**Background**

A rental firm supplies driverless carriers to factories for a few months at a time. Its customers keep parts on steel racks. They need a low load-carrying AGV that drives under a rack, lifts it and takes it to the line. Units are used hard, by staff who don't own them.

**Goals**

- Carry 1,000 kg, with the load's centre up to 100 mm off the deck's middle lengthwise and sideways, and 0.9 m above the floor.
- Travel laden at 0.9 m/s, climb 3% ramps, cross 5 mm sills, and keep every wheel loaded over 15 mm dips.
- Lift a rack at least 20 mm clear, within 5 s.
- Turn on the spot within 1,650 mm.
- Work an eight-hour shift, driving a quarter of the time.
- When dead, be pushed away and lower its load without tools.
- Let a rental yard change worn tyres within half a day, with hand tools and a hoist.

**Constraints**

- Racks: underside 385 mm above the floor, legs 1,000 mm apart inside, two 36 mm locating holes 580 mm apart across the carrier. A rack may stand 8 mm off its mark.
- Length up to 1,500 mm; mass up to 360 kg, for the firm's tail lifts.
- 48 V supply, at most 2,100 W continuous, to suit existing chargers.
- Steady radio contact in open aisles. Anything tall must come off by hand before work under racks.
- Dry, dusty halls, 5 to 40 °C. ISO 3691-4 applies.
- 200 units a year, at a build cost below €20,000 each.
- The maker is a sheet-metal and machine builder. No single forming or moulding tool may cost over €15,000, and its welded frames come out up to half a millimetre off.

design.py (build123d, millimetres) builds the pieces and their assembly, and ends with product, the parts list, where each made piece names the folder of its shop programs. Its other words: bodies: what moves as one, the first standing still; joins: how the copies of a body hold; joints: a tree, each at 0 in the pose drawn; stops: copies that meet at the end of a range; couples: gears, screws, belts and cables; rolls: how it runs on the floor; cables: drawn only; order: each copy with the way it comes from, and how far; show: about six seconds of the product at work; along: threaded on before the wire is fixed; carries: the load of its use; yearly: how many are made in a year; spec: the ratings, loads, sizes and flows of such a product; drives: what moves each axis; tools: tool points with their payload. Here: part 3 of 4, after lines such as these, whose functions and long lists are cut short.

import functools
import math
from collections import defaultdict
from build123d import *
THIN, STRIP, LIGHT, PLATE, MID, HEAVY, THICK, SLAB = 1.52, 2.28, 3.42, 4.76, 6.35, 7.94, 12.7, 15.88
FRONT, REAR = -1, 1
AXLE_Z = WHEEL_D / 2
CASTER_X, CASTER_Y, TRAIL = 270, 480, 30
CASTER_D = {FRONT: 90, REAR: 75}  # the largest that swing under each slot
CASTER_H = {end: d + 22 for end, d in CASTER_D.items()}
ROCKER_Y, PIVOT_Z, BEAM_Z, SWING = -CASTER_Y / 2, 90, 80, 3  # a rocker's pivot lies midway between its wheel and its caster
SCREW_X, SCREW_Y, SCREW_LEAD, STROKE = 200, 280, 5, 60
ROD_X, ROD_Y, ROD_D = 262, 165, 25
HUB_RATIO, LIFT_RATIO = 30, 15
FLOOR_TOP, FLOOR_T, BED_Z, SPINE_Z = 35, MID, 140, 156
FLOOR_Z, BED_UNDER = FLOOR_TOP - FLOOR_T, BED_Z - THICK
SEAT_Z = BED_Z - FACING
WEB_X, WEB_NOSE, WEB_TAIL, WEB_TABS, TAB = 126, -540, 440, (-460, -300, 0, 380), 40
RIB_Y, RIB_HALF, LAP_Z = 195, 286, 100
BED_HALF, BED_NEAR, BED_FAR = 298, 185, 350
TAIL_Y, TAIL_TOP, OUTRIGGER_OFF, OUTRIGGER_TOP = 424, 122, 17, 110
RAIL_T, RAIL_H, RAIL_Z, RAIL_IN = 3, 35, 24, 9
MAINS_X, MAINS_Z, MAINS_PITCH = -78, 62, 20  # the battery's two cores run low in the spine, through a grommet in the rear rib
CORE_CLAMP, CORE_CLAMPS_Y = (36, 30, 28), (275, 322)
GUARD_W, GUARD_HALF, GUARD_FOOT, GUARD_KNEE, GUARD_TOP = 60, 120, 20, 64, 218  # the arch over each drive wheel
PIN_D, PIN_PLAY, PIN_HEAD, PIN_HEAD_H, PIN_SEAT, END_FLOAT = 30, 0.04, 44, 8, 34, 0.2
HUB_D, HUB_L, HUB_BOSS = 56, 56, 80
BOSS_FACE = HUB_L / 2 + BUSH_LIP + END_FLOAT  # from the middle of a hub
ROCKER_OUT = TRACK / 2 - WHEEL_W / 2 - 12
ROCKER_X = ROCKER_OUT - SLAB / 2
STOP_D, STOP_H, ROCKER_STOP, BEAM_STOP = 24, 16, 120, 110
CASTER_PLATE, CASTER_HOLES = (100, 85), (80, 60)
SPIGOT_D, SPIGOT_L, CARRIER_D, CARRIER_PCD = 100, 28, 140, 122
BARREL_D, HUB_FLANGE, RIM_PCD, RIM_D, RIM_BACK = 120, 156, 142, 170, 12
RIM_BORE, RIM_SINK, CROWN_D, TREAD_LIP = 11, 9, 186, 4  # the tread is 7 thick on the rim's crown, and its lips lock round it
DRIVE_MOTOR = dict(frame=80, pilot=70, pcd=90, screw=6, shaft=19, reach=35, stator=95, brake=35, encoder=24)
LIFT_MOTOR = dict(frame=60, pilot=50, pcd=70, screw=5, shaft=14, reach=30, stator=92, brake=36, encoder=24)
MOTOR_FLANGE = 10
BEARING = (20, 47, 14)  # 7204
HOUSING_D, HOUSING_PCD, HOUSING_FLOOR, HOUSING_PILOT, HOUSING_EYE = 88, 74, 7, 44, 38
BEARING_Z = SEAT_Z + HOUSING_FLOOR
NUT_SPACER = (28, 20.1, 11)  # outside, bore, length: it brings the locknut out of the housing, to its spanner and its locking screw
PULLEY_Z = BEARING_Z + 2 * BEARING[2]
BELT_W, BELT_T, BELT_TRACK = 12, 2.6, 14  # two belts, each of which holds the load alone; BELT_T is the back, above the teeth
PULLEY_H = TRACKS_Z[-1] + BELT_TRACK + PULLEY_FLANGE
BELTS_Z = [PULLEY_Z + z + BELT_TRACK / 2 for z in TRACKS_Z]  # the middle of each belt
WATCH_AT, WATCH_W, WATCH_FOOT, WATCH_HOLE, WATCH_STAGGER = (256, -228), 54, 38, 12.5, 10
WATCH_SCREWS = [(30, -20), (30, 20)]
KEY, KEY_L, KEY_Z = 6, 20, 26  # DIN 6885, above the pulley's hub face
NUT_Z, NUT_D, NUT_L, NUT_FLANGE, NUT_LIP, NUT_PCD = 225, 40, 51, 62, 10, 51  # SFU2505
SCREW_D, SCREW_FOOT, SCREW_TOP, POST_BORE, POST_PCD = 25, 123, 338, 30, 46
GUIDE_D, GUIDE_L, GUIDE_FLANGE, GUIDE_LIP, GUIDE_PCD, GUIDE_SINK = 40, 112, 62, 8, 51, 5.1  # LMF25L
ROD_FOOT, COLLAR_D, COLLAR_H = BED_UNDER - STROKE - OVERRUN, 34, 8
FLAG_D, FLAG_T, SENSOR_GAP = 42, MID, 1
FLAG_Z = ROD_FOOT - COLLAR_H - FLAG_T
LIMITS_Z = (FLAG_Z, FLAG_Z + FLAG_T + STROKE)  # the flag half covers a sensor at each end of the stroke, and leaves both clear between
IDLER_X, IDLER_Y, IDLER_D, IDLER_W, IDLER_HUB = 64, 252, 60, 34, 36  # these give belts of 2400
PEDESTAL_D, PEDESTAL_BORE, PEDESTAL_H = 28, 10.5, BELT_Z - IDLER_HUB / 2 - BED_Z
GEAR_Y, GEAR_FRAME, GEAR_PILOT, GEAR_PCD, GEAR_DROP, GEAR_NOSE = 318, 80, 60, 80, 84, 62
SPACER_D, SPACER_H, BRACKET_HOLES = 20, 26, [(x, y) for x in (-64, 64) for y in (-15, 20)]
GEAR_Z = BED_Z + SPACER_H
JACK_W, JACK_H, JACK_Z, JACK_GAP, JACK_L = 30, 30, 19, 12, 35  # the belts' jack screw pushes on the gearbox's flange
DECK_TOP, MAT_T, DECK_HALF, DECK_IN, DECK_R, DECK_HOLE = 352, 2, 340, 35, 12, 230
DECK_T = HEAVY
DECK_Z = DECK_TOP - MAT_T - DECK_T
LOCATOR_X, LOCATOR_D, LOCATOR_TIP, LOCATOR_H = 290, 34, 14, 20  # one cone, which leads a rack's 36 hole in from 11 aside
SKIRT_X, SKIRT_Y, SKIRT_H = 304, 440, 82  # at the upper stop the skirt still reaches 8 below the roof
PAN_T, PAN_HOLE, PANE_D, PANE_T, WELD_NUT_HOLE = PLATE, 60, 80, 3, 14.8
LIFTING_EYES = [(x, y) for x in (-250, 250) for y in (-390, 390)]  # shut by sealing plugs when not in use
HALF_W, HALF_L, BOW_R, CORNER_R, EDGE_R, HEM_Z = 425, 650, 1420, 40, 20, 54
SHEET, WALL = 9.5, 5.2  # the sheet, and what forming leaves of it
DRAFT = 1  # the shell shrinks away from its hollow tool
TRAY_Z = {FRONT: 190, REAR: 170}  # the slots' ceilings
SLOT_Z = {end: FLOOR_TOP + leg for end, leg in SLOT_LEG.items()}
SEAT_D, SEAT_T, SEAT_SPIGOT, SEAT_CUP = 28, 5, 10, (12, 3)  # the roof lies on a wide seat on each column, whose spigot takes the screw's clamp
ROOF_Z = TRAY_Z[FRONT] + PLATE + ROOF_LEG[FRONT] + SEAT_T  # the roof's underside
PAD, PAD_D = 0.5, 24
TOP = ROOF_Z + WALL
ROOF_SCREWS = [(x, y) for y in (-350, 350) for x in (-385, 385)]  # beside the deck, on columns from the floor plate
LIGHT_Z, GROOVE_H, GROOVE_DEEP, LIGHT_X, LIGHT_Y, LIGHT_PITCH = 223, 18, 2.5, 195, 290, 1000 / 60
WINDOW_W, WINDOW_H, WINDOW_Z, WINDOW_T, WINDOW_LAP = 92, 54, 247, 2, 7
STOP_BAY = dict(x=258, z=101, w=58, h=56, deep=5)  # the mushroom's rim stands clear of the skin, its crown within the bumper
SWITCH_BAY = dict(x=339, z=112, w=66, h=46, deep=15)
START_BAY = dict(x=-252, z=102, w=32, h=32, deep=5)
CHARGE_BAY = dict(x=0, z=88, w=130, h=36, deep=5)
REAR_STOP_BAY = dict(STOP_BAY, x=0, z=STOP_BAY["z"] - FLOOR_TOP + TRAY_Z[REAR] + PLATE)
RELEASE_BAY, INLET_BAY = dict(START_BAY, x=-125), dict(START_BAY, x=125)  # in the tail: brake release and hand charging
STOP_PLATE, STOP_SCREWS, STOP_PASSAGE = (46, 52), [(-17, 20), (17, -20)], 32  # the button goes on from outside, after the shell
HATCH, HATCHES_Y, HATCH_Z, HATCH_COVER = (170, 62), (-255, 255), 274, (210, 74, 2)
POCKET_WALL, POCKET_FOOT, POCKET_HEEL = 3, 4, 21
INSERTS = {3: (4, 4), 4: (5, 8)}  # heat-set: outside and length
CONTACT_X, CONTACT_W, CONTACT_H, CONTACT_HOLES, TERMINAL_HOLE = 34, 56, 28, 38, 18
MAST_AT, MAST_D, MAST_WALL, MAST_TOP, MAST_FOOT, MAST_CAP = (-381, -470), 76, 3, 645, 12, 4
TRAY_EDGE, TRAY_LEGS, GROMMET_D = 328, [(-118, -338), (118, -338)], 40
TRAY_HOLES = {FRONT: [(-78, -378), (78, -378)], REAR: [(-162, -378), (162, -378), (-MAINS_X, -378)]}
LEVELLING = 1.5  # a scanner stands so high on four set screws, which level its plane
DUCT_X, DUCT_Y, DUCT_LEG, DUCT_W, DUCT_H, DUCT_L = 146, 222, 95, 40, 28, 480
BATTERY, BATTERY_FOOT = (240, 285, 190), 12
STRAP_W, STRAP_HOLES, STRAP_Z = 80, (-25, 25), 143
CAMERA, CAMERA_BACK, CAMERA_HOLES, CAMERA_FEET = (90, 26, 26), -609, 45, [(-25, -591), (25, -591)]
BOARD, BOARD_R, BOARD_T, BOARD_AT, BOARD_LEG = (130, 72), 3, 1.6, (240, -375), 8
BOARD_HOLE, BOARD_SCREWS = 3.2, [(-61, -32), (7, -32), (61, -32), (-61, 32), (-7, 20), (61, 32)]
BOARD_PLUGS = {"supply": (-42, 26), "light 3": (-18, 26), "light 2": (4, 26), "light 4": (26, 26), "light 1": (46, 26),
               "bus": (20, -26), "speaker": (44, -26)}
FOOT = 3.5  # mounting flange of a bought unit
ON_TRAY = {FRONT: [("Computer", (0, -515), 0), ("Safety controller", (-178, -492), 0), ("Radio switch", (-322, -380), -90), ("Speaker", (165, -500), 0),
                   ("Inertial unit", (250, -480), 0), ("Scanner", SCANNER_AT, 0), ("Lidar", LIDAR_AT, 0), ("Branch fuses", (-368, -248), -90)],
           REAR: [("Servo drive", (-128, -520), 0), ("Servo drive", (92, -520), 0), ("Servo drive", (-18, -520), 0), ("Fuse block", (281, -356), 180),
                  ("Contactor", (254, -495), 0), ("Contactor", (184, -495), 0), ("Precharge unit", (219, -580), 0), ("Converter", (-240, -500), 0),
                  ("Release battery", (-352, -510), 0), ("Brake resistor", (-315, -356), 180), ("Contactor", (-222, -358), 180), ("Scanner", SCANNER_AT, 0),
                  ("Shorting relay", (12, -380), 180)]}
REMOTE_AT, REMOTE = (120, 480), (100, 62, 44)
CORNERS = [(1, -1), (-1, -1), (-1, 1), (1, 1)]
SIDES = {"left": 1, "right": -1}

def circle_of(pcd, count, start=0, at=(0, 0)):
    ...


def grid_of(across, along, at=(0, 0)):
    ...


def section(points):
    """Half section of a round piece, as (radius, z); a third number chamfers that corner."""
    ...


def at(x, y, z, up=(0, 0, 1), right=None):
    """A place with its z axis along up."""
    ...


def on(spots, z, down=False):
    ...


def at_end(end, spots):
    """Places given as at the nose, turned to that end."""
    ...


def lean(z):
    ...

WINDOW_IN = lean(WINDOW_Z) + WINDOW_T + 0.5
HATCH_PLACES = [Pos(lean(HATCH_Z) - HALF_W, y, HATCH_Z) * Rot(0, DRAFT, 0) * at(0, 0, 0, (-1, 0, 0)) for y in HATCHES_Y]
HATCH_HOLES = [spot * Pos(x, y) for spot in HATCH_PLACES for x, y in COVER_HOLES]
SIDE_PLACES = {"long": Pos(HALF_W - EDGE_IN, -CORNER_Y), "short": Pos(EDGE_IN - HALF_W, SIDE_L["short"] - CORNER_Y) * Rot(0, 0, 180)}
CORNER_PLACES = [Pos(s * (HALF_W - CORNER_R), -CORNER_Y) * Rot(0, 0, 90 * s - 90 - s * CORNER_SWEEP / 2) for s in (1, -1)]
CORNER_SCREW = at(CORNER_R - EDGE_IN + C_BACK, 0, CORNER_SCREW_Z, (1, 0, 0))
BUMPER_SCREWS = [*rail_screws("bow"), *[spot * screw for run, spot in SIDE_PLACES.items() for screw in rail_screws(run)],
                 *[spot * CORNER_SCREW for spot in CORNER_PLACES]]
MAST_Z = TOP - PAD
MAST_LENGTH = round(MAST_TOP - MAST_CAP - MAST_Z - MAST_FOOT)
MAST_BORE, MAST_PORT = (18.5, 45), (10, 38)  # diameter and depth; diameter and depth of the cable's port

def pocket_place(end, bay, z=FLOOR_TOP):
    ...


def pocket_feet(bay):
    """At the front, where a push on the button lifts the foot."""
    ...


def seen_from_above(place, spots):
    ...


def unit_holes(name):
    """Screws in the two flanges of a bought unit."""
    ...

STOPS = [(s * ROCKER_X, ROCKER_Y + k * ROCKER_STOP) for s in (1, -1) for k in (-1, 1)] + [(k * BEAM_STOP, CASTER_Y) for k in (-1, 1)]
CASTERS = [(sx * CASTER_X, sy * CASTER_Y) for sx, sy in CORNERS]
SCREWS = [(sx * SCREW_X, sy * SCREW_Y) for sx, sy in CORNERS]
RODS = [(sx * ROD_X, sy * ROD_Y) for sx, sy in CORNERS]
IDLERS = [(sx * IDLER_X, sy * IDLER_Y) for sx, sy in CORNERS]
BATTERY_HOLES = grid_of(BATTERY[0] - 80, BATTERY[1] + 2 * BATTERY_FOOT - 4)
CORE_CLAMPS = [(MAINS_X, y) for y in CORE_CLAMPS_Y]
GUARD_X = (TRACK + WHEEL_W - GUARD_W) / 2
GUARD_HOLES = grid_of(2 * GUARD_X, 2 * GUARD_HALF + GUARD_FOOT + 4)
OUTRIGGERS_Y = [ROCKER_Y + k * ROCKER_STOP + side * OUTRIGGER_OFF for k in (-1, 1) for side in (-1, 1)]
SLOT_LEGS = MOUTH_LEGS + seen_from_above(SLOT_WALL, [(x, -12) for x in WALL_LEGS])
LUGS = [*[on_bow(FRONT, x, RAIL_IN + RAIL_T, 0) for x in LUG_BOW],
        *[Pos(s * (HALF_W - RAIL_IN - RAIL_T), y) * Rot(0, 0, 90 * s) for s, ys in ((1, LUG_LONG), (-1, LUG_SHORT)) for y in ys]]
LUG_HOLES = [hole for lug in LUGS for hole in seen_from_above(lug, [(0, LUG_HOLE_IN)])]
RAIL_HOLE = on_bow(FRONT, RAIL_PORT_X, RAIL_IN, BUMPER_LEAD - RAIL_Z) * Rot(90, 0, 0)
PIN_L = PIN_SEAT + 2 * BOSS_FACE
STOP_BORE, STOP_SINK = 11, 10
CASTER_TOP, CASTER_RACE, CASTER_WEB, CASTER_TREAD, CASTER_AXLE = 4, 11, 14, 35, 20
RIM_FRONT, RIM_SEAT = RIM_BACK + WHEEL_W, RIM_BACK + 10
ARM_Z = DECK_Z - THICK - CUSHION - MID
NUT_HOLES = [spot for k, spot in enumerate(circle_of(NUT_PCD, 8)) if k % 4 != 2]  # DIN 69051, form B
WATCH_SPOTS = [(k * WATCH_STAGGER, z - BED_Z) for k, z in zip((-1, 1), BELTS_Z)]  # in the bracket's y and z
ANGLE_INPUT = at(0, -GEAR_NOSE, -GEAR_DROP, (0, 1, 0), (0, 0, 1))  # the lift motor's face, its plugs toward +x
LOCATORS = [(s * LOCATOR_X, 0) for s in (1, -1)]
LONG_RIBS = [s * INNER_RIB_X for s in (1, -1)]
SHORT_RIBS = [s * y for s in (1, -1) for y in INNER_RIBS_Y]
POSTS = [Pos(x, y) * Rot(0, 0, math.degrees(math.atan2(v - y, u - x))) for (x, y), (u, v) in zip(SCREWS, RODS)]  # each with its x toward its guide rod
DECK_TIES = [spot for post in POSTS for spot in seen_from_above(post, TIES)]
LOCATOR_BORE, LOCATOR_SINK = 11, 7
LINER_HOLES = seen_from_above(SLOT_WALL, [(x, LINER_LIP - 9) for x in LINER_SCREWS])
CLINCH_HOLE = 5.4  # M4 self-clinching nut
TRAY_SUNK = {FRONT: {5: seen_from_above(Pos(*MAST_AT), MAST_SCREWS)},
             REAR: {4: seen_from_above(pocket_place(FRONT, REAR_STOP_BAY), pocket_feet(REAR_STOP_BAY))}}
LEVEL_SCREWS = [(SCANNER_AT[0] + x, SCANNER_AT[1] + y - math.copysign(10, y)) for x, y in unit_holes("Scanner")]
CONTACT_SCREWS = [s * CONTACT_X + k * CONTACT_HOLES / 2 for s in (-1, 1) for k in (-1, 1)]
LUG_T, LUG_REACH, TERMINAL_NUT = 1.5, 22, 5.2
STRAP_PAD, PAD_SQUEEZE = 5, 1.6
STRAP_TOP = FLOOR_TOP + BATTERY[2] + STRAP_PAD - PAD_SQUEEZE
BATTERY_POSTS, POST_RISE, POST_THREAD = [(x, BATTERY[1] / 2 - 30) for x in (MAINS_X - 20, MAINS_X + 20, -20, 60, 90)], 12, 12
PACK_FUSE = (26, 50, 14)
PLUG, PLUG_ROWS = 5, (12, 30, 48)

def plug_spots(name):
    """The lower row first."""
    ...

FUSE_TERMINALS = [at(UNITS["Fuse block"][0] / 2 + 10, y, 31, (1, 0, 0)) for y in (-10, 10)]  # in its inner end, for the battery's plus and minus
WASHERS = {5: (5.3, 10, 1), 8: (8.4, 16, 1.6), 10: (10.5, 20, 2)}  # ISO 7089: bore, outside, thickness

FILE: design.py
def make_insert(d):
    outside, length = INSERTS[d]
    with BuildPart() as p:
        revolve(section([(d / 2, 0), (outside / 2, 0), (outside / 2, -length), (d / 2, -length)]))
    return p.part


def make_clinch_nut():
    with BuildPart() as p:
        revolve(section([(2, -0.9), (CLINCH_HOLE / 2, -0.9), (CLINCH_HOLE / 2, 0), (3.95, 0), (3.95, 2), (2, 2)]))
    return p.part


# ================================================================ where each copy stands, on which link, and when it goes in
PLACES, BODIES, JOINS, COUPLES = defaultdict(list), defaultdict(list, frame=[]), [], []
UP, DOWN = (0, 0, 1), (0, 0, -1)


def place(piece, spots, body="frame"):
    """Stands copies of a piece at the spots, and gives their names."""
    names = []
    for spot in spots if isinstance(spots, list) else [spots]:
        PLACES[piece].append(spot)
        names.append(f"{piece}-{len(PLACES[piece])}")
    BODIES[body] += names
    return names


def copies(piece, shape):
    return [spot * shape for spot in PLACES[piece]]


def axis_of(spot, sign=1):
    return [round(sign * v, 6) for v in Plane(spot).z_dir]


def put(names, way=UP, travel=400):
    return {"put": names, "from": list(way), "travel": travel}


def built_aside(name, steps, way=UP, travel=400):
    return [{"group": name, "steps": steps}, put([f"@{name}"], way, travel)]


def screws(piece, spots, body="frame"):
    """Places screws, and gives the step that drives them. All are set with medium thread locker."""
    return put(place(piece, spots, body), axis_of(spots[0]), int(piece.rpartition("x")[2]) + 10)


def on_washers(piece, d, spots, body="frame"):
    return [put(place(f"Washer M{d}", spots, body)), screws(piece, [spot * Pos(0, 0, WASHERS[d][2]) for spot in spots], body)]


def join(kind, names, others):
    JOINS.extend([a, b, kind] for a in names for b in others)


def join_each(kind, names, others):
    JOINS.extend([a, b, kind] for a, b in zip(names, others))


def turned_to(end, z=0):
    return Pos(0, 0, z) * Rot(0, 0, 90 + 90 * end)


JACK_Y = GEAR_FRAME / 2 + JACK_GAP + THICK - GEAR_Y  # the jack block's outer face


def frame_weldment():
    """MIG fillet welds, in a fixture."""
    floor = place("Floor plate", Pos(0, 0, FLOOR_Z))
    webs = place("Spine web", [at(s * WEB_X - HEAVY / 2, 0, 0, (1, 0, 0)) for s in (1, -1)])
    ribs = place("Cross rib", [at(0, end * RIB_Y + HEAVY / 2, 0, (0, -1, 0)) for end in (FRONT, REAR)])
    outriggers = place("Outrigger", [at(0, y + s * HEAVY / 2, 0, (0, -s, 0), (s, 0, 0)) for y in OUTRIGGERS_Y for s in (1, -1)])
    cheeks = place("Side cheek", [at(x, 0, 0, (1, 0, 0)) for x in (RIB_HALF, -RIB_HALF - HEAVY)])
    tail = place("Tail plate", at(0, TAIL_Y + THICK / 2, 0, (0, -1, 0)))
    tube = place("Pivot tube", at(0, ROCKER_Y, PIVOT_Z, (1, 0, 0)))
    bosses = place("Pivot boss", [spot * Pos(0, 0, -BOSS_FACE) for spot in PIVOTS.values()])
    beds = place("Lift bed", [turned_to(end, BED_UNDER) for end in (FRONT, REAR)])
    jack = place("Jack block", at(0, JACK_Y, BED_Z, (0, -1, 0)))
    join("weld", webs + ribs + outriggers + cheeks + tail, floor)
    join_each("weld", outriggers, 4 * webs)
    join_each("weld", outriggers, 4 * cheeks)
    join("weld", ribs + tail + tube + beds, webs)
    join("weld", bosses[:2], tube)
    join_each("weld", bosses, cheeks + tail)
    join_each("weld", beds, ribs)
    join("weld", cheeks, ribs[:1])
    join("weld", cheeks + jack, beds[:1])
    return [put(floor), put(webs), put(ribs + outriggers), put(cheeks),
            *built_aside("pivot axle", [put(tube), put(bosses[:1], (1, 0, 0), 60), put(bosses[1:2], (-1, 0, 0), 60)], (1, 0, 0), 750),
            *built_aside("tail pivot", [put(tail), put(bosses[2:], (0, 1, 0), 80)]),
            put(beds), put(jack)]


def bumper(end):
    """A rail with its lugs, C-rails, corners and switching edges, screwed on from below."""
    turn = turned_to(end)
    rail, lugs = place("Bumper rail", turned_to(end, RAIL_Z)), place("Rail lug", [turned_to(end, FLOOR_Z - LIGHT) * lug for lug in LUGS])
    port = turned_to(end, RAIL_Z) * RAIL_HOLE * Pos(0, 0, -RAIL_T)
    steps = [put(rail), put(lugs, DOWN, 20), put(place("Lead grommet", port), axis_of(port), 20)]
    join("weld", lugs, rail)
    runs = [("Bumper", "Bow C-rail", turn, (0, end, 0)), ("Long edge", "Long C-rail", turn * SIDE_PLACES["long"], (-end, 0, 0)),
            ("Short edge", "Short C-rail", turn * SIDE_PLACES["short"], (end, 0, 0))]
    tracks = [place(track, spot) for _, track, spot, _ in runs]
    steps += [put(track, out, 30) for track, (*_, out) in zip(tracks, runs)]
    steps += [put(place("Bumper corner", turn * spot), axis_of(turn * spot * CORNER_SCREW), 40) for spot in CORNER_PLACES]
    steps += [screws("Button screw M4x6", [turn * spot]) for spot in BUMPER_SCREWS]
    for track, (piece, _, spot, out) in zip(tracks, runs):
        edge = place(piece, spot)
        join("snap", edge, track)
        steps.append(put(edge, out, 30))
    return [*built_aside(f"bumper {end}", steps, DOWN, 45),
            screws("Button screw M6x10", on(at_end(end, LUG_HOLES), FLOOR_Z - LIGHT, down=True))]


PIVOTS = {**{f"{name} rocker": at(s * ROCKER_X, ROCKER_Y, PIVOT_Z, (s, 0, 0)) for name, s in SIDES.items()}, "beam": at(0, CASTER_Y, BEAM_Z, (0, 1, 0))}
CASTER_NAMES = ["front left", "front right", "rear right", "rear left"]
CASTER_KINDS = {FRONT: "Caster", REAR: "Rear caster"}


def bushes(body, hub):
    steps = []
    for turn in (0, 180):
        spot = PIVOTS[body] * Rot(turn, 0, 0) * Pos(0, 0, HUB_L / 2)
        bush = place("Pivot bush", spot, body)
        join("press", bush, hub)
        steps.append(put(bush, axis_of(spot), 40))
    return steps


def caster(k, body):
    (x, y), name, end = CASTERS[k], CASTER_NAMES[k], CORNERS[k][1]
    kind = CASTER_KINDS[end]
    unit = place(f"{kind} plate", Pos(x, y, CASTER_H[end]), body) + place(f"{kind} fork", Pos(x, y, 0), f"{name} swivel")
    unit += place(f"{kind} wheel", [at(x + s * (CASTER_WEB / 2 + 1 + CASTER_TREAD / 2), y + TRAIL, CASTER_D[end] / 2, (s, 0, 0)) for s in (1, -1)], f"{name} caster")
    return [put(unit, DOWN, 120), screws("Screw M8x16", on(grid_of(*CASTER_HOLES, (x, y)), CASTER_H[end] - CASTER_TOP, down=True), body)]


def servo(name, motor, spot, body, rotor):
    """A servo motor onto its gearbox."""
    unit = [*place(f"{name} motor", spot, body), *place(f"{name} rotor", spot, rotor), *place(f"{name} brake", spot, body), *place(f"{name} encoder", spot, body)]
    size = {6: "Screw M6x20", 5: "Screw M5x20"}[motor["screw"]]
    return [put(unit, axis_of(spot, -1), 50), screws(size, [spot * p for p in on(circle_of(motor["pcd"], 4, 45), -MOTOR_FLANGE, down=True)], body)]


def drive_place(s):
    return at(s * ROCKER_OUT, 0, AXLE_Z, (s, 0, 0), (0, s, 0))


def rocker(name):
    s, body, wheel, rotor = SIDES[name], f"{name} rocker", f"{name} wheel", f"{name} rotor"
    out, axle = (s, 0, 0), drive_place(s)
    motor = axle * Pos(0, 0, -SPIGOT_L)
    plate = place("Rocker plate", at(s * ROCKER_X - SLAB / 2, 0, 0, (1, 0, 0)), body)
    hub = place("Pivot hub", PIVOTS[body], body)
    arm = place("Rocker arm", Pos(s * CASTER_X, -CASTER_Y, CASTER_H[FRONT] + THICK / 2) * Rot(0, 90 - 90 * s, 0) * Pos(0, 0, -THICK / 2), body)
    carrier, turning, sun = place("Gearbox carrier", axle, body), place("Gearbox hub", axle, wheel), place("Gearbox sun", motor, rotor)
    join("weld", hub + arm, plate)
    COUPLES.append({"follows": rotor, "drive": wheel, "ratio": -HUB_RATIO, "between": sun + turning, "unit": True})
    return built_aside(body, [
        put(plate), put(hub, out, 80), put(arm, (0, -1, 0), 200), *bushes(body, hub), *caster(0 if s > 0 else 1, body),
        put(carrier + turning + sun, out, 60), screws("Screw M8x25", [axle * p for p in on(circle_of(CARRIER_PCD, 8, 22.5), -SLAB, down=True)], body),
        *servo("Drive", DRIVE_MOTOR, motor, body, rotor)])


def tyre(name):
    """It goes on from the side, with the rocker in place."""
    out, axle, wheel = (SIDES[name], 0, 0), drive_place(SIDES[name]), f"{name} wheel"
    rim, tread = place("Rim", axle, wheel), place("Tread", axle, wheel)
    join("overmould", tread, rim)
    return [*built_aside(f"{name} tyre", [put(rim), put(tread, out, 80)], out, 80),
            screws("Screw M6x45", [axle * p for p in on(circle_of(RIM_PCD, 8), RIM_FRONT - RIM_SINK)], wheel)]


def beam():
    plate = place("Cross beam", at(0, CASTER_Y + SLAB / 2, 0, (0, -1, 0)), "beam")
    hub = place("Pivot hub", PIVOTS["beam"], "beam")
    arms = place("Beam arm", [Pos(s * CASTER_X, CASTER_Y, CASTER_H[REAR]) * Rot(0, 0, 90 - 90 * s) for s in (1, -1)], "beam")
    join("weld", hub + arms, plate)
    return built_aside("beam", [put(plate), put(hub, (0, 1, 0), 80), put(arms, UP, 50), *bushes("beam", hub), *caster(2, "beam"), *caster(3, "beam")])

def running_gear():
    steps = [put(place("Swing stop", on(STOPS, FLOOR_TOP))), screws("Screw M6x12", on(STOPS, FLOOR_TOP + STOP_H - STOP_SINK)),
             *rocker("left"), *rocker("right"), *beam()]
    for spot in PIVOTS.values():
        head = spot * Pos(0, 0, BOSS_FACE)
        steps += [{"put": place("Pivot pin", head), "path": [[(PIN_L + 2) * v for v in axis_of(spot)], [0, 0, 300]]},
                  screws("Screw M12x120", [head * Pos(0, 0, PIN_HEAD_H)])]
    return steps + [*tyre("left"), *tyre("right"), put(place("Wheel guard", on([(s * GUARD_X, 0) for s in (1, -1)], GUARD_TOP))),
                    screws("Button screw M6x10", on(GUARD_HOLES, FLOOR_TOP + THIN)), *bumper(FRONT), *bumper(REAR)]


def key_place(spot):
    return spot * at(BEARING[0] / 2 - 3.5, 0, PULLEY_Z + KEY_Z, (1, 0, 0), (0, 0, 1))


def screw_unit(k):
    """One ball screw with its post, pulley and bearings, built on the bench."""
    centre, body = SCREWS[k], f"screw {k + 1}"
    spot, post, spacer = Pos(*centre), POSTS[k], BEARING_Z - NUT_SPACER[2]
    shaft, nut = place("Ball screw", spot, body), place("Ball nut", post * Pos(0, 0, NUT_Z), "deck")
    housing = place("Bearing housing", spot * Pos(0, 0, SEAT_Z))
    seats = [put(housing)]
    for z in (BEARING_Z, BEARING_Z + BEARING[2]):
        outer = place("Bearing outer ring", spot * Pos(0, 0, z))
        seats.append(put(outer + place("Bearing inner ring", spot * Pos(0, 0, z), body), UP, 50))
    COUPLES.append({"follows": body, "drive": "lift", "ratio": -360 / SCREW_LEAD, "between": shaft + nut, "unit": True})
    cap_z = PULLEY_Z + MID
    return [*built_aside(f"screw unit {k + 1}", [
        put(shaft + nut), put(place("Nut post", post * Pos(0, 0, NUT_Z + NUT_LIP), "deck"), UP, 130),
        screws("Button screw M6x20", [post * p for p in on(NUT_HOLES, NUT_Z, down=True)], "deck"),
        put(place("Nut stop", spot * Pos(0, 0, PULLEY_Z + PULLEY_H), body), DOWN, 110),
        put(place("Key", key_place(spot), body), (1, 0, 0), 40), put(place("Pulley", spot * Pos(0, 0, PULLEY_Z), body), DOWN, 100),
        put(place("Bearing cap", spot * Pos(0, 0, PULLEY_Z)), DOWN, 80), *built_aside(f"bearings {k + 1}", seats, DOWN, 80),
        put(place("Bearing spacer", spot * Pos(0, 0, spacer), body), DOWN, 40), put(place("Locknut", spot * at(0, 0, spacer, DOWN), body), DOWN, 30)]),
        screws("Button screw M6x50", on(circle_of(HOUSING_PCD, 4, 45, centre), cap_z))]


GEAR_PLACE = Pos(0, -GEAR_Y, GEAR_Z)
SENSOR_Y = ROD_Y + FLAG_D / 2 + SENSOR_GAP


WATCH_PLACE = turned_to(REAR, BED_Z) * Pos(*WATCH_AT)
BELT_SWITCHES = [WATCH_PLACE * at(0, y, z, (-1, 0, 0)) for y, z in WATCH_SPOTS]


def belt_switches():
    """Each is set in the bracket by two nuts, so that a slack or parted belt lets its plunger out."""
    inward, outward = axis_of(BELT_SWITCHES[0]), axis_of(BELT_SWITCHES[0], -1)
    return [*built_aside("belt switches", [
        put(place("Switch bracket", WATCH_PLACE)), put(place("Belt switch", BELT_SWITCHES), outward, 40),
        put(place("Switch nut", [spot * at(0, 0, -LIGHT, DOWN) for spot in BELT_SWITCHES]), outward, 40), put(place("Switch nut", BELT_SWITCHES), inward, 30)]),
        screws("Screw M5x12", [WATCH_PLACE * p for p in on(WATCH_SCREWS, LIGHT)])]


def lift():
    under_bed = [[0, 50, 0], [80, 0, 0], [0, 0, 300]]
    steps = [{"put": place("Lift sensor", [at(ROD_X, SENSOR_Y, z, (0, -1, 0)) for z in LIMITS_Z]), "path": under_bed},
             {"put": place("Sensor nut", [at(ROD_X, RIB_Y + HEAVY / 2, z, (0, 1, 0)) for z in LIMITS_Z]), "path": under_bed},
             put(place("Guide bush", on(RODS, SEAT_Z))),
             screws("Screw M5x10", on([p for c in RODS for p in circle_of(GUIDE_PCD, 4, 45, c)], SEAT_Z + GUIDE_LIP - GUIDE_SINK))]
    for k in range(4):
        steps += screw_unit(k)
    holes, axis, top = [(x, y - GEAR_Y) for x, y in BRACKET_HOLES], Pos(0, -GEAR_Y), PULLEY_Z + PULLEY_H
    output, sleeve = place("Angle output", GEAR_PLACE, "lift pulley"), place("Angle input", GEAR_PLACE * ANGLE_INPUT, "lift rotor")
    pulley = place("Pulley", axis * Pos(0, 0, PULLEY_Z), "lift pulley")
    steps += [put(place("Bracket spacer", on(holes, BED_Z))), *built_aside("lift drive", [
        put(place("Angle gearbox", GEAR_PLACE) + output + sleeve), *servo("Lift", LIFT_MOTOR, GEAR_PLACE * ANGLE_INPUT, "frame", "lift rotor"),
        put(place("Motor bracket", GEAR_PLACE), UP, 60), screws("Screw M6x20", on(circle_of(GEAR_PCD, 4, 45, (0, -GEAR_Y)), GEAR_Z + HEAVY)),
        put(place("Key", key_place(axis), "lift pulley"), (1, 0, 0), 90), put(pulley, UP, 60),
        put(place("End collar", axis * Pos(0, 0, top), "lift pulley"), UP, 30), screws("Screw M8x20", [axis * Pos(0, 0, top + COLLAR_H)], "lift pulley")]),
        *on_washers("Screw M8x45", 8, on(holes, GEAR_Z + HEAVY)),
        *built_aside("jack screw", [put(place(f"Hex screw M8x{JACK_L}", at(0, GEAR_FRAME / 2 - GEAR_Y + JACK_L, BED_Z + JACK_Z, (0, 1, 0)))),
                                    put(place("Thin nut M8", at(0, JACK_Y, BED_Z + JACK_Z, (0, 1, 0))), (0, -1, 0), JACK_L)], (0, 1, 0), JACK_L),
        put(place("Idler pedestal", on(IDLERS, BED_Z)))]
    COUPLES.append({"follows": "lift pulley", "drive": "screw 1", "between": pulley + ["Pulley-1"], "belt": "Belt-1"})
    COUPLES.append({"follows": "lift rotor", "drive": "lift pulley", "ratio": LIFT_RATIO, "between": sleeve + output, "unit": True})
    for k, spot in enumerate(on(IDLERS, BED_Z + PEDESTAL_H)):
        roller = place("Idler roller", spot, f"idler {k + 1}")
        steps.append(put(place("Idler sleeve", spot) + roller))
        COUPLES.append({"follows": f"idler {k + 1}", "drive": "lift pulley", "between": roller + pulley, "belt": f"Belt-{k // 2 + 1}",
                        "crossed": True})  # it runs on the belt's back, which turns it the other way
    steps += [screws("Screw M10x90", on(IDLERS, BED_Z + PEDESTAL_H + IDLER_HUB)),
              # A matched pair of endless belts, laid slack over the posts
              *[{"put": place("Belt", Pos(0, 0, z - BELT_W / 2)), "in_place": "wound"} for z in BELTS_Z], *belt_switches(),
              put(place("Guide rod", on(RODS, ROD_FOOT), "deck")), put(place("End collar", on(RODS, ROD_FOOT, down=True), "deck"), DOWN, 50),
              screws("Screw M8x20", on(RODS[:3], ROD_FOOT - COLLAR_H, down=True), "deck"),
              {"put": place("Sensor flag", Pos(*RODS[3], FLAG_Z), "deck"), "path": [[0, -65, 0], [0, 0, 300]]},
              screws("Screw M8x30", on(RODS[3:], FLAG_Z, down=True), "deck")]
    arms = place("Nut arm", [post * Pos(0, 0, ARM_Z) for post in POSTS], "deck")
    cushions = place("Post cushion", on(SCREWS, ARM_Z + MID), "deck")
    join_each("glue", cushions, arms)
    return steps + [put(arms), screws("Sunk screw M6x16", [post * p for post in POSTS for p in on(circle_of(POST_PCD, 4, 45), ARM_Z + MID)], "deck"), put(cushions)]


def mount(name, spot, size="Screw M4x8"):
    """A bought unit, screwed down by its flanges."""
    UNIT_PLACES[name].append(spot)
    return [put(place(name, spot)), screws(size, [spot * p for p in on(unit_holes(name), FOOT)])]


UNIT_PLACES = defaultdict(list)


def panel_place(spot, bay):
    """On the back wall of a pocket, looking out."""
    return spot * at(0, bay["deep"], bay["z"] - FLOOR_TOP, (0, -1, 0))


def mounted_pocket(piece, spot, bay, fittings, plate=FLOOR_T):
    """Fitted out on the bench, then screwed to its plate from below."""
    body, inserts = place(piece, spot), place("Insert", [spot * p for p in on(pocket_feet(bay), 0, down=True)])
    join("press", inserts, body)  # knurled, and melted in hot
    return [*built_aside(body[0].lower(), [put(body), put(inserts, DOWN, 15), *fittings]),
            screws("Sunk screw M4x12", [spot * p for p in on(pocket_feet(bay), -plate, down=True)])]


def fitted_pocket(piece, switch, spot, bay):
    panel = panel_place(spot, bay)
    return mounted_pocket(piece, spot, bay, [put(place(switch, panel), axis_of(panel), 90),
                                             put(place("Panel nut", panel * at(0, 0, -POCKET_WALL - 1, DOWN)), axis_of(panel, -1), 28)])


STOP_PLACES = [pocket_place(FRONT, STOP_BAY), pocket_place(REAR, REAR_STOP_BAY, TRAY_Z[REAR] + PLATE)]


def stop_pocket(spot, plate):
    panel = panel_place(spot, STOP_BAY)
    inserts = place("Insert", [panel * Pos(x, y) for x, y in STOP_SCREWS])
    join("press", inserts, [f"Stop pocket-{STOP_PLACES.index(spot) + 1}"])
    return mounted_pocket("Stop pocket", spot, STOP_BAY, [put(inserts, axis_of(panel), 20)], plate)


def stop_button(spot):
    """On its plate, plugged to its lead and screwed into its pocket through the shell."""
    panel = panel_place(spot, STOP_BAY)
    face, plate = panel * Pos(0, 0, STRIP), place("Stop plate", panel)
    return [*built_aside(plate[0].lower(), [put(plate), put(place("Stop button", face), axis_of(panel), 40),
                                            put(place("Panel nut", panel * at(0, 0, 0, DOWN)), axis_of(panel, -1), 35)], axis_of(panel), 60),
            screws("Button screw M4x10", [face * Pos(x, y) for x, y in STOP_SCREWS])]


CHARGE_PLACE = pocket_place(REAR, CHARGE_BAY)
TERMINALS = [panel_place(CHARGE_PLACE, CHARGE_BAY) * Pos(s * CONTACT_X, 0) for s in (-1, 1)]


def charge_contacts():
    """Each terminal's first nut bears on the copper itself, in a hole of the block: no plastic lies in the clamp that carries the current."""
    panel = panel_place(CHARGE_PLACE, CHARGE_BAY)
    out, back, wall = axis_of(panel), axis_of(panel, -1), POCKET_WALL + 1
    lugs, contacts = TERMINAL_NUT + LUG_T, []
    for k, spot in enumerate(TERMINALS, 1):
        contacts += built_aside(f"contact {k}", [put(place("Charge contact", spot)), put(place("Terminal screw", spot * Pos(0, 0, PLATE)), out, 30),
                                                 put(place("Terminal nut", spot * at(0, 0, 0, DOWN)), back, 30)], out, 40)
    return mounted_pocket("Charge block", CHARGE_PLACE, CHARGE_BAY, [
        *contacts, screws("Sunk screw M5x16", [panel * Pos(x, 0, PLATE) for x in CONTACT_SCREWS]),
        put(place("Washer M5", [panel * at(x, 0, -wall, DOWN) for x in CONTACT_SCREWS]), back, 40),
        put(place("Nut M5", [panel * at(x, 0, -wall - WASHERS[5][2], DOWN) for x in CONTACT_SCREWS]), back, 40),
        put(place("Cable lug", [spot * Pos(0, 0, -TERMINAL_NUT) * Rot(0, 180, 0) for spot in TERMINALS]), back, 40),
        put(place("Terminal nut", [spot * at(0, 0, -lugs, DOWN) for spot in TERMINALS]), back, 40)])


def low_electrics():
    strap, reader = Pos(0, 0, STRAP_TOP), turned_to(REAR, BED_Z) * Pos(0, -GEAR_Y)
    pad, band = place("Strap pad", strap * Pos(0, 0, -STRAP_PAD)), place("Battery strap", strap)
    nuts = place("Clinch nut", [strap * p for p in on(unit_holes("Code reader"), 0, down=True)])
    join("press", nuts, band)
    join("glue", pad, band)
    post = Pos(*BATTERY_POSTS[0], FLOOR_TOP + BATTERY[2] + POST_RISE)
    ducts = [(s * DUCT_X, y) for s in (1, -1) for y in (-DUCT_Y, DUCT_Y)]
    steps = [put(place("Rib grommet", at(MAINS_X, RIB_Y - HEAVY / 2, MAINS_Z, (0, 1, 0))), (0, 1, 0), 20),
             *[{"put": place(piece, Pos(x, y, FLOOR_TOP + z)), "path": [[0, 0, rise], [0, BED_FAR + 30 - y, 0], [0, 0, 300]]}  # from behind, under the bed
               for piece, z, rise in (("Core clamp", 0, 32), ("Screw M6x35", CORE_CLAMP[2], 45)) for x, y in CORE_CLAMPS],
             put(place("Reader plate", reader)), screws("Screw M8x16", [reader * p for p in on(BRACKET_HOLES, PLATE)]),
             *mount("Code reader", reader * Pos(0, 0, PLATE)),
             put(place("Battery", Pos(0, 0, FLOOR_TOP))), screws("Screw M6x12", on(BATTERY_HOLES, FLOOR_TOP + 6)),
             put(place("Pack fuse", post)), screws("Screw M8x25", [post * Pos(0, 0, PACK_FUSE[2])]),
             *built_aside("strap", [put(band), put(nuts, DOWN, 120), put(pad, DOWN, 120)]),
             *[screws("Screw M6x10", [at(s * (WEB_X + HEAVY / 2 + STRIP), y, STRAP_Z, (s, 0, 0)) for y in STRAP_HOLES]) for s in (1, -1)],
             *mount("Code reader", strap * Pos(0, 0, STRIP))]
    later = [put(place("Duct standoff", on(ducts, BED_Z))), put(place("Cable duct", on([(s * DUCT_X, 0) for s in (1, -1)], BED_Z + DUCT_LEG))),
             screws("Button screw M6x12", on(ducts, BED_Z + DUCT_LEG + THIN)),
             *stop_pocket(STOP_PLACES[0], FLOOR_T),
             *fitted_pocket("Switch pocket", "Main switch", pocket_place(FRONT, SWITCH_BAY), SWITCH_BAY),
             *fitted_pocket("Start pocket", "Start button", pocket_place(FRONT, START_BAY), START_BAY),
             *fitted_pocket("Start pocket", "Release switch", pocket_place(REAR, RELEASE_BAY), RELEASE_BAY),
             *fitted_pocket("Start pocket", "Charging socket", pocket_place(REAR, INLET_BAY), INLET_BAY), *charge_contacts()]
    return steps, later


def end_module(end):
    """A slot's liner and, above it, the tray with its electrics."""
    name = "Front" if end == FRONT else "Rear"
    slot, under = turned_to(end, SLOT_Z[end]), turned_to(end, TRAY_Z[end])
    top = under * Pos(0, 0, PLATE)
    liner = place(f"{name} liner", slot)
    nuts = place("Clinch nut", [under * p for p in on(LINER_HOLES, -THIN, down=True)])
    join("press", nuts, liner)
    bench = [put(place(f"{name} tray", under)), put(place("Grommet", [under * p for p in on(TRAY_HOLES[end], 0)]), UP, 30)]
    bench.append(screws("Set screw M4x6", [top * p for p in on(LEVEL_SCREWS, LEVELLING - 6, down=True)]))
    for unit, spot, turn in ON_TRAY[end]:
        raised = LEVELLING * (unit == "Scanner")
        bench += mount(unit, top * Pos(*spot, raised) * Rot(0, 0, turn), "Screw M4x10" if raised else "Screw M4x8")
    if end == FRONT:
        holes, bracket = seen_from_above(Pos(*BOARD_AT), BOARD_SCREWS), top * Pos(0, CAMERA_BACK)
        lens = at(0, CAMERA_BACK, WINDOW_Z, (0, -1, 0))
        bench += [*built_aside("camera", [put(place("Camera bracket", bracket)), put(place("Camera", lens), (0, -1, 0), 40),
                                          screws("Screw M4x8", [lens * at(k * CAMERA_HOLES / 2, 0, -STRIP, DOWN) for k in (-1, 1)])]),
                  screws("Screw M3x6", [top * p for p in on(CAMERA_FEET, STRIP)]),
                  put(place("Board standoff", [top * p for p in on(holes, 0)])), put(place("IO board", top * Pos(*BOARD_AT, BOARD_LEG))),
                  screws("Screw M3x6", [top * p for p in on(holes, BOARD_LEG + BOARD_T)]),
                  put(place("Mast socket", top * Pos(*MAST_AT))), screws("Sunk screw M5x12", [under * p for p in on(TRAY_SUNK[end][5], 0, down=True)]),
                  put(place("Mast contact", Pos(*MAST_AT, ROOF_Z - MAST_BORE[1])), UP, 60)]
        join("glue", ["Mast contact-1"], ["Mast socket-1"])
    else:
        bench += stop_pocket(STOP_PLACES[1], PLATE)
    legs, corners = at_end(end, SLOT_LEGS), at_end(end, ROOF_SCREWS[:2])
    return [put(place(f"{name} slot standoff", on(legs, FLOOR_TOP)) + place(f"{name} corner standoff", on(corners, FLOOR_TOP))),
            screws("Sunk screw M6x16", on(legs + corners, FLOOR_Z, down=True)),
            put(place(f"{name} tray standoff", on(at_end(end, TRAY_LEGS), BED_Z))),
            *built_aside(f"{name.lower()} slot", [put(liner), put(nuts, DOWN, 60)]), screws("Button screw M6x12", [slot * p for p in on(SLOT_LEGS, THIN)]),
            *built_aside(f"{name.lower()} electrics", bench),
            screws("Button screw M6x12", [top * p for p in on(TRAY_LEGS, 0)]), screws("Button screw M4x10", [top * p for p in on(LINER_HOLES, 0)]),
            put(place(f"{name} roof standoff", on(corners, TRAY_Z[end] + PLATE))), put(place("Roof seat", on(corners, ROOF_Z - SEAT_T)))]


def covers():
    shell, pane = place("Shell", Pos()), place("Window", at(0, WINDOW_IN - HALF_L, WINDOW_Z, (0, -1, 0)))
    strips = place("Light strip", [Pos(0, 0, LIGHT_Z) * Rot(x, y, 0) for x, y in ((0, 0), (0, 180), (180, 180), (180, 0))])
    inside = Pos(HALF_W - WALL - lean(LIGHT_Z), 0, LIGHT_Z) * Rot(0, -DRAFT, 0) * at(0, 0, 0, (-1, 0, 0))
    battens = place("Side batten", [inside, Rot(0, 0, 180) * inside])
    inserts, out = place("Hatch insert", HATCH_HOLES), axis_of(HATCH_PLACES[0])
    pinch = place("Pinch strip", Pos(0, 0, TOP))
    join("glue", pane + strips + battens + pinch, shell)
    join("press", inserts, shell)
    return [*built_aside("shell", [put(shell), put(battens[:1], (-1, 0, 0), 30), put(battens[1:], (1, 0, 0), 30), put(pane, (0, -1, 0), 30), put(pinch),
                                   put(inserts, out, 15), *[put([strip], (sx, sy, 0), 40) for strip, (sx, sy) in zip(strips, CORNERS)]]),
            put(place("Roof screw", on(ROOF_SCREWS, TOP - PAD)), UP, 30), *[step for spot in STOP_PLACES for step in stop_button(spot)],
            put(place("Hatch cover", HATCH_PLACES), out, 30), screws("Button screw M3x6", [spot * Pos(0, 0, HATCH_COVER[2]) for spot in HATCH_HOLES])]


def deck():
    plate = place("Deck plate", Pos(0, 0, DECK_Z), "deck")
    long = place("Long rib", [at(x - LIGHT / 2, 0, DECK_Z, (1, 0, 0)) for x in LONG_RIBS], "deck")
    short = place("Short rib", [at(0, y + LIGHT / 2, DECK_Z, (0, -1, 0)) for y in SHORT_RIBS], "deck")
    sides = place("Long skirt", [at(s * (SKIRT_X - LIGHT / 2) - LIGHT / 2, 0, DECK_Z, (1, 0, 0)) for s in (1, -1)], "deck")
    ends = place("Short skirt", [at(0, end * (SKIRT_Y - LIGHT / 2) + LIGHT / 2, DECK_Z, (0, -1, 0)) for end in (FRONT, REAR)], "deck")
    sockets, pan = place("Rod socket", on(RODS, DECK_Z, down=True), "deck"), place("Deck pan", Pos(0, 0, DECK_Z - PAN_T), "deck")
    eyes, pane = place("Weld nut", on(LIFTING_EYES, DECK_Z, down=True), "deck"), place("Reader pane", Pos(0, 0, DECK_Z), "deck")
    mat, pads = place("Deck mat", Pos(0, 0, DECK_Z + DECK_T), "deck"), place("Post pad", [post * Pos(0, 0, DECK_Z - THICK) for post in POSTS], "deck")
    join("weld", long + short + sides + ends + sockets + pads + eyes + pan, plate)
    join_each("rests", pads, [f"Post cushion-{k + 1}" for k in range(4)])
    join("weld", short, long)
    join("weld", short + ends, sides)
    join("weld", long, ends)
    join("glue", mat, plate)
    join("glue", pane, pan)
    return [*built_aside("deck", [put(plate), put(sockets + pads + eyes + pan, DOWN, 50), put(long, DOWN, 80), put(short, DOWN, 80),
                                  put(sides, DOWN, 90), put(ends, DOWN, 90)]),
            put(place("Washer M8", on(DECK_TIES, DECK_Z), "deck")), put(place("Tie screw", on(DECK_TIES, ARM_Z + MID), "deck"), UP, 45),
            *on_washers("Button screw M10x25", 10, on(RODS, DECK_Z), "deck"), put(mat), put(pane),
            put(place("Eye plug", on(LIFTING_EYES, DECK_Z + DECK_T), "deck") + place("Grease plug", on(SCREWS, DECK_Z + DECK_T), "deck"), UP, 30),
            put(place("Locating pin", on(LOCATORS, DECK_Z + DECK_T), "deck")),
            screws("Screw M6x20", on(LOCATORS, DECK_Z + DECK_T + LOCATOR_H - LOCATOR_SINK), "deck")]


def mast_and_remote():
    spot, rest = Pos(*MAST_AT, MAST_Z), Pos(*REMOTE_AT, DECK_TOP) * Rot(0, 0, 30)
    foot, whip = place("Mast foot", spot), place("Antenna", spot * Pos(0, 0, MAST_FOOT))
    tube, cap = place("Mast tube", spot * Pos(0, 0, MAST_FOOT)), place("Mast cap", spot * Pos(0, 0, MAST_FOOT + MAST_LENGTH))
    remote = place("Remote", rest, "deck")
    guards = place("Remote guard", [rest * Pos(s * (REMOTE[0] / 2 - 4), 0, REMOTE[2] / 2) for s in (1, -1)], "deck")
    join("glue", whip + tube, foot)
    join("glue", cap, tube)
    join("rests", remote, ["Deck mat-1"])
    return [*built_aside("mast", [put(foot), put(whip), put(tube), put(cap)]), put(remote + guards)]


WELDING = frame_weldment()
BATTERY_STEPS, NOSE_STEPS = low_electrics()
ORDER = [*WELDING, *BATTERY_STEPS, *running_gear(), *lift(), *NOSE_STEPS, *end_module(FRONT), *end_module(REAR), *covers(), *deck(), *mast_and_remote()]


# ================================================================ cables
# Battery, drive and dock leads are single cores, red and black; every other cable holds all the cores of its unit, the return too.
# 48 V rail: battery (40 Ah, 100 A peak) > pack fuse (100 A) on its plus post > two cores, clamped to the floor inside the spine > fuse block (80 A)
#   > contactor 1 > contactor 2 > the fuse block's switched bar (40, 40 and 20 A) > three servo drives, each with its own lead back to the minus bar.
#   The main switch closes the pack's enable line. The pack reports charge, current, temperature and faults on the CAN bus, as its last node.
#   The precharge unit (22 ohm, 2.4 A at most) bridges contactor 2 from the moment contactor 1 closes; contactor 2 follows after 0.5 s.
#   The dock's contacts are dead until drive 1's output closes contactor 3; they then reach the battery through the fuse block (40 A).
#   The socket in the tail takes a hand charger, by its own fuse (15 A) and no contactor. Its pilot goes to the pack, which it wakes,
#   and on to the safety controller, which keeps the drives' torque off while the plug is in.
# 24 V rail: fuse block (10 A) > converter (10 A) > branch fuses > computer (3 A), safety controller (5 A), radio switch (2 A)
#   and I/O board (2 A) with four lights (resettable, 0.35 A each); 5.8 A in all. The converter also keeps the release battery full.
# Left, right and lift motor (19, 19 and 10 A rated; the drives limit them to twice that, the wheel motors
#   to their rating in braking, and the lift runs only at rest): drives 1, 2 and 3,
#   by an orange cable that also has the brake's cores; each encoder by a green cable to the same drive.
#   Brake resistor: drive 2's chopper; at 60 V it takes 2.4 kW, and a laden stop at half the peak torque gives 1.5 kW and 0.72 kJ.
# Both lift sensors: limit inputs of drive 3. The drives hang on the computer's CAN bus, whose cable also brings their logic supply.
# Safety controller, each by a yellow cable: both scanners, the lidar, both wheel encoders, both stop buttons, both bumper halves, the pinch strip,
#   both belt switches, the charger's pilot, the start button and the release switch. It picks the scanners' fields by the wheels' speed and direction.
#   The lidar watches the strip behind its own head, which the front scanner cannot see. Only the bumper guards the flanks: so in a spin
#   the corners, and in the narrow fields (under a rack, at the dock) the robot, are held to 0.07 m/s, from which it stops laden within 8 mm.
#   A warning field makes the computer slow down.
#   A protective field makes the drives brake by their motors (SS1), and only then takes off their torque (STO) and the brakes' 24 V.
#   Stop buttons and bumper do the same, and 1.5 s later, when the ramp is over, drop contactors 1 and 2 (outputs of 2 A), which cuts the drives.
#   The pinch strip stops the sinking deck within 1 mm, and the computer raises it. A belt switch that opens bars the lift but for one
#   lowering on the other belt.
# Release switch: a key that opens the stop circuit and puts the release battery on both wheel brakes; the dead drives leave the wheel motors
#   open, so the robot can be pushed. The shorting relay, whose coil hangs on drive 3's enable, closes the lift motor's phases when it drops.
#   Held one step further, the key feeds the lift's brake through that relay's mirror contact, and the laden deck sinks at about 3 mm/s.
# Computer: camera and inertial unit (5 V by their own cables), the I/O board's bus, the safety controller's link and the radio switch.
# Radio switch: lidar and both code readers (24 V in the same cables), both scanners' data and the mast's antenna. I/O board: four light strips, speaker.
BEND = 3.2  # least radius, in diameters
CABLES = []
DUCT_LOW, OVER, DUCT_END = BED_Z + DUCT_LEG + 9, BED_Z + DUCT_LEG + 35, 322  # cables cross under the deck's skirt at DUCT_LOW or little more
SAFETY, DRIVE, FUSES, BRANCHES, RADIO, RELAY = "Safety controller", "Servo drive", "Fuse block", "Branch fuses", "Radio switch", "Shorting relay"
POST_TOPS = [Vector(x, y, FLOOR_TOP + BATTERY[2] + POST_RISE) for x, y in BATTERY_POSTS]
LEFT, RIGHT = SIDES.values()


def cable(d, colour, *corners, start="frame"):
    """A cable along straight runs with rounded corners; its first run may lie on a moving link."""
    ps = [Vector(p) for p in corners]
    ways = [(b - a).normalized() for a, b in zip(ps, ps[1:])]
    marks = [(ps[0], ways[0])]
    for p, before, after in zip(ps[1:], ways, ways[1:]):
        reach = BEND * d * math.tan(math.radians(before.get_angle(after)) / 2)
        marks += [(p - before * reach, before), (p + after * reach, after)] if reach > 0.5 else []
    marks.append((ps[-1], ways[-1]))
    CABLES.append({"d": d, "finish": f"{colour} rubber", "through": [
        [start if k < 2 else "frame", [round(v, 1) for v in p], [round(v, 3) for v in way]] for k, (p, way) in enumerate(marks)]})


def socket(name, k, copy=1, out=0):
    """Socket k of a bought unit, or a point so far in front of it."""
    return (UNIT_PLACES[name][copy - 1] * Pos(plug_spots(name)[k]) * Pos(0, PLUG + out, 0)).position


def leave(name, k, copy=1, out=24):
    return socket(name, k, copy), socket(name, k, copy, out)


def enter(name, k, copy=1, out=24):
    return leave(name, k, copy, out)[::-1]


def jumper(d, colour, a, b, lane, z):
    """Between two sockets of one tray, by a lane across it."""
    a, b = socket(*a), socket(*b)
    cable(d, colour, a, (a.X, lane, z), (b.X, lane, z), b)


def lane_of(side, k):
    """x and z of place k in a duct, which has three rows of five."""
    return side * (DUCT_X + 7 * (k % 5 - 2)), DUCT_LOW + 7.5 * (k // 5)


def duct(side, k, to=REAR):
    x, z = lane_of(side, k)
    return (x, -to * DUCT_END, z), (x, to * DUCT_END, z)


def cross_to(side, k, y, *target):
    """On from a duct's end, across a tray at y, and down into a socket."""
    x, z = lane_of(side, k)
    return (x, y, z), (socket(*target).X, y, z), *enter(*target)


def to_post(side, k, post, end):
    """From that end of a duct, out over its wall and down onto a post of the battery."""
    x, z = lane_of(side, k)
    return (x, end * DUCT_END, z), (x, post.Y + end * 70, z), (x, post.Y, OVER), (post.X, post.Y, OVER), post


def from_branch(k, z):
    """From a socket of the branch fuses, round the guide and the screw, onto the front tray."""
    start, bend = leave(BRANCHES, k, out=40 - 6 * k)
    return start, bend, (bend.X, -318 - 2 * k, z), (-225, -345 - 2 * k, z)


def from_board(name, z):
    x, y = (a + b for a, b in zip(BOARD_AT, BOARD_PLUGS[name]))
    return (x, y, TRAY_Z[FRONT] + PLATE + BOARD_LEG + BOARD_T), (x, y, z)


def behind(spot, bay, depth=30, out=20):
    """From the terminals of what sits in a pocket."""
    return [(panel_place(spot, bay) * Pos(0, 0, -depth - k)).position for k in (0, out)]


def through_tray(end, side, dx, dy, low, high):
    x, y = side * TRAY_HOLES[end][1][0] + dx, -end * TRAY_HOLES[end][1][1] + dy
    return (x, y, low), (x, y, high)


def motor_socket(spot, motor, part, side=0):
    """The top of a motor's plug, or one of its sides."""
    z = 14 - motor["stator"] if part == "power" else -motor["stator"] - motor["brake"] - motor["encoder"] / 2
    return (spot * Pos(13 * side, motor["frame"] / 2 + (7 if side else 12), z)).position

def power_cables():
    plus, minus, pilot, enable, _ = POST_TOPS
    fused, drop, low = plus + (0, PACK_FUSE[1] - PACK_FUSE[0] / 2, PACK_FUSE[2] / 2), BED_NEAR - 5.5, FLOOR_TOP + CORE_CLAMP[2] / 2
    starts = [(fused, (plus.X, drop, fused.Z)), (minus, (minus.X, minus.Y, OVER - 4), (minus.X, drop, OVER - 4))]
    for colour, s, start, terminal in zip(("red", "black"), (-1, 1), starts, FUSE_TERMINALS):
        x, y, end = MAINS_X + s * MAINS_PITCH / 2, s * MAINS_PITCH / 2 - TRAY_HOLES[REAR][2][1], (UNIT_PLACES[FUSES][0] * terminal).position
        cable(9, colour, *start, (x, drop - 6, MAINS_Z), (x, RIB_Y + 20, MAINS_Z), (x, RIB_Y + 55, low), (x, y, low), (MAINS_X, y, BED_Z),
              (MAINS_X, y, end.Z), (end.X + 25, end.Y, end.Z), end)
    jumper(9, "red", (FUSES, 8), ("Contactor", 0, 1), 422, 226)
    jumper(9, "red", ("Contactor", 2, 1), ("Contactor", 2, 2), 434, 197)
    jumper(9, "red", ("Contactor", 0, 2), (FUSES, 9), 411, 218)
    for k, (copy, lane) in enumerate(((1, 425), (3, 416), (2, 407))):
        jumper(6.5, "red", (FUSES, 13 + k), (DRIVE, 9, copy), lane, 204)
        jumper(6.5, "black", (FUSES, 5 + k), (DRIVE, 4, copy), lane, 182)
    jumper(6, "red", (FUSES, 10), ("Converter", 2), 419, 238)
    for k, colour, terminal, z in ((0, "red", 2, 241), (1, "yellow", 1, 246), (2, "red", 0, 251)):
        end = socket("Contactor", terminal, 2, 18)
        start, bend = leave("Precharge unit", k, out=16)
        cable(3, colour, start, bend, (bend.X, bend.Y - 4, z), (end.X, end.Y + 4, z), end, socket("Contactor", terminal, 2))
    jumper(7, "white", ("Brake resistor", 0), (DRIVE, 2, 2), 424, 192)
    jumper(6, "red", ("Contactor", 2, 3), (FUSES, 11), 408, 231)
    jumper(4, "grey", (DRIVE, 7, 1), ("Contactor", 1, 3), 418, 206)
    for colour, side, terminal, to in zip(("red", "black"), (LEFT, RIGHT), TERMINALS, (("Contactor", 0, 3), (FUSES, 3, 1))):
        start = (terminal * Pos(0, -LUG_REACH, -TERMINAL_NUT - 3.5)).position
        low, high = through_tray(REAR, side, -side * 7, 5, FLOOR_TOP + 7, 246)
        last = socket(*to, 40)
        cable(6, colour, start, (start.X, start.Y, low[2]), (start.X, 556, low[2]), (low[0], 520, low[2]), low, high, (last.X, last.Y, high[2]), last, socket(*to))
    start, bend = behind(pocket_place(REAR, INLET_BAY), INLET_BAY, out=30)
    low, high = through_tray(REAR, RIGHT, -7, 5, FLOOR_TOP + 8, 246)
    cable(6, "black", start, bend, (-125, 545, low[2]), (low[0], 510, low[2]), low, high, (socket(FUSES, 12).X, 409, high[2]), *enter(FUSES, 12, out=22))
    low, high = through_tray(REAR, RIGHT, 7, -4, FLOOR_TOP + 14, lane_of(RIGHT, 11)[1])
    cable(3, "yellow", start, bend, (-120, 545, low[2]), (low[0], 510, low[2]), low, high, *to_post(RIGHT, 11, pilot, REAR))
    cable(3, "yellow", *leave(SAFETY, 18, out=40), *to_post(RIGHT, 11, pilot, FRONT))
    cable(7, "red", *from_branch(0, DUCT_LOW), (lane_of(LEFT, 4)[0], -375, DUCT_LOW), *duct(LEFT, 4), *cross_to(LEFT, 4, 400, "Converter", 1))
    low, high = from_board("supply", 238)
    cable(4, "red", *from_branch(1, high[2]), (0, -365, high[2]), high, low)
    cable(4, "red", *from_branch(2, 233), (socket("Computer", 6).X, -400, 233), *enter("Computer", 6, out=20))
    cable(4, "red", *from_branch(3, 228), (socket(SAFETY, 12).X, -400, 228), *enter(SAFETY, 12))
    cable(4, "red", *from_branch(4, 223), (-225, socket(RADIO, 6).Y, 223), *enter(RADIO, 6))
    low, high = from_board("bus", DUCT_LOW)
    cable(4, "grey", low, high, (socket("Computer", 5).X, high[1] - 5, high[2]), *enter("Computer", 5, out=16))
    start, bend = behind(pocket_place(FRONT, SWITCH_BAY), SWITCH_BAY, out=14)
    cable(4, "black", start, bend, (280, -545, 134), (105, -545, 134), (105, -420, 134), (88, -384, 134),
          (88, -384, lane_of(LEFT, 5)[1]), *to_post(LEFT, 5, enable, FRONT))


def release_cables():
    start, bend = behind(pocket_place(REAR, RELEASE_BAY), RELEASE_BAY, out=30)
    to_battery, to_safety = [through_tray(REAR, LEFT, 7, dy, FLOOR_TOP + 8 + k, z) for k, dy, z in ((0, 7, 240), (5, 0, lane_of(LEFT, 8)[1]))]
    for colour, (low, high), rest in (("white", to_battery, [(socket("Release battery", 1).X, 425, 240), *enter("Release battery", 1)]),
                                      ("yellow", to_safety, [*duct(LEFT, 8, FRONT), *cross_to(LEFT, 8, -365, SAFETY, 8)])):
        cable(4, colour, start, bend, (125, 545, low[2]), (low[0], 510, low[2]), low, high, *rest)
    jumper(4, "red", ("Converter", 0), ("Release battery", 2), 440, 198)
    for a, b, lane, z in ((("Release battery", 0), (DRIVE, 3, 1), 426, 186), ((DRIVE, 3, 1), (DRIVE, 3, 2), 436, 181), (("Release battery", 0), (RELAY, 1), 421, 191)):
        jumper(4, "white", a, b, lane, z)
    cable(4, "white", *leave(RELAY, 0, out=10), *enter(DRIVE, 3, 3, 10))
    cable(6, "orange", *leave(RELAY, 2, out=10), *enter(DRIVE, 2, 3, 10))


def motor_cables():
    """Each wheel motor's cables rise in a loop, well inside the belt, which takes up the rocker's swing."""
    for copy, (name, s) in enumerate(SIDES.items(), 1):
        spot = drive_place(s) * Pos(0, 0, -SPIGOT_L)
        to_safety = cross_to(s, 14, -380, SAFETY, 10) if s == LEFT else (duct(s, 14, FRONT)[1], *enter(SAFETY, 9))
        for d, colour, part, way, rise, k, to, rest in ((8, "orange", "power", -1, 200, 12, REAR, (duct(s, 12)[1], *enter(DRIVE, 0, copy))),
                                                        (6, "green", "encoder", 1, 180, 10, REAR, (duct(s, 10)[1], *enter(DRIVE, 1, copy))),
                                                        (5, "yellow", "encoder", -1, 180, 14, FRONT, to_safety)):
            plug, x, y, (lane, z) = motor_socket(spot, DRIVE_MOTOR, part, s * way), s * rise, way * 85, lane_of(s, k)
            cable(d, colour, plug, (plug.X, way * 45, plug.Z), (x, y, plug.Z), (x, y, OVER),
                  (lane, y + to * 50, OVER), (lane, y + to * 110, z), *rest, start=f"{name} rocker")
    for d, colour, part, k, dx, lane in ((8, "orange", "power", 0, -6, 0), (6, "green", "encoder", 1, 1, 2)):
        plug = motor_socket(GEAR_PLACE * ANGLE_INPUT, LIFT_MOTOR, part)
        low, high = through_tray(FRONT, LEFT, dx, 7 - 14 * k, plug.Z, lane_of(LEFT, lane)[1])
        cable(d, colour, plug, (low[0], plug.Y, plug.Z), low, high, *duct(LEFT, lane), *enter(DRIVE, k, 3, 30))
    for k, z in enumerate(LIMITS_Z):
        low, high = through_tray(REAR, LEFT, 5 * k - 5, -9, z, 222 + 5 * k)
        cable(3, "grey", (ROD_X, SENSOR_Y + 44, z), (ROD_X, 320, z), low, high, (socket(DRIVE, 7 + k, 3).X, 398, high[2]), *enter(DRIVE, 7 + k, 3))
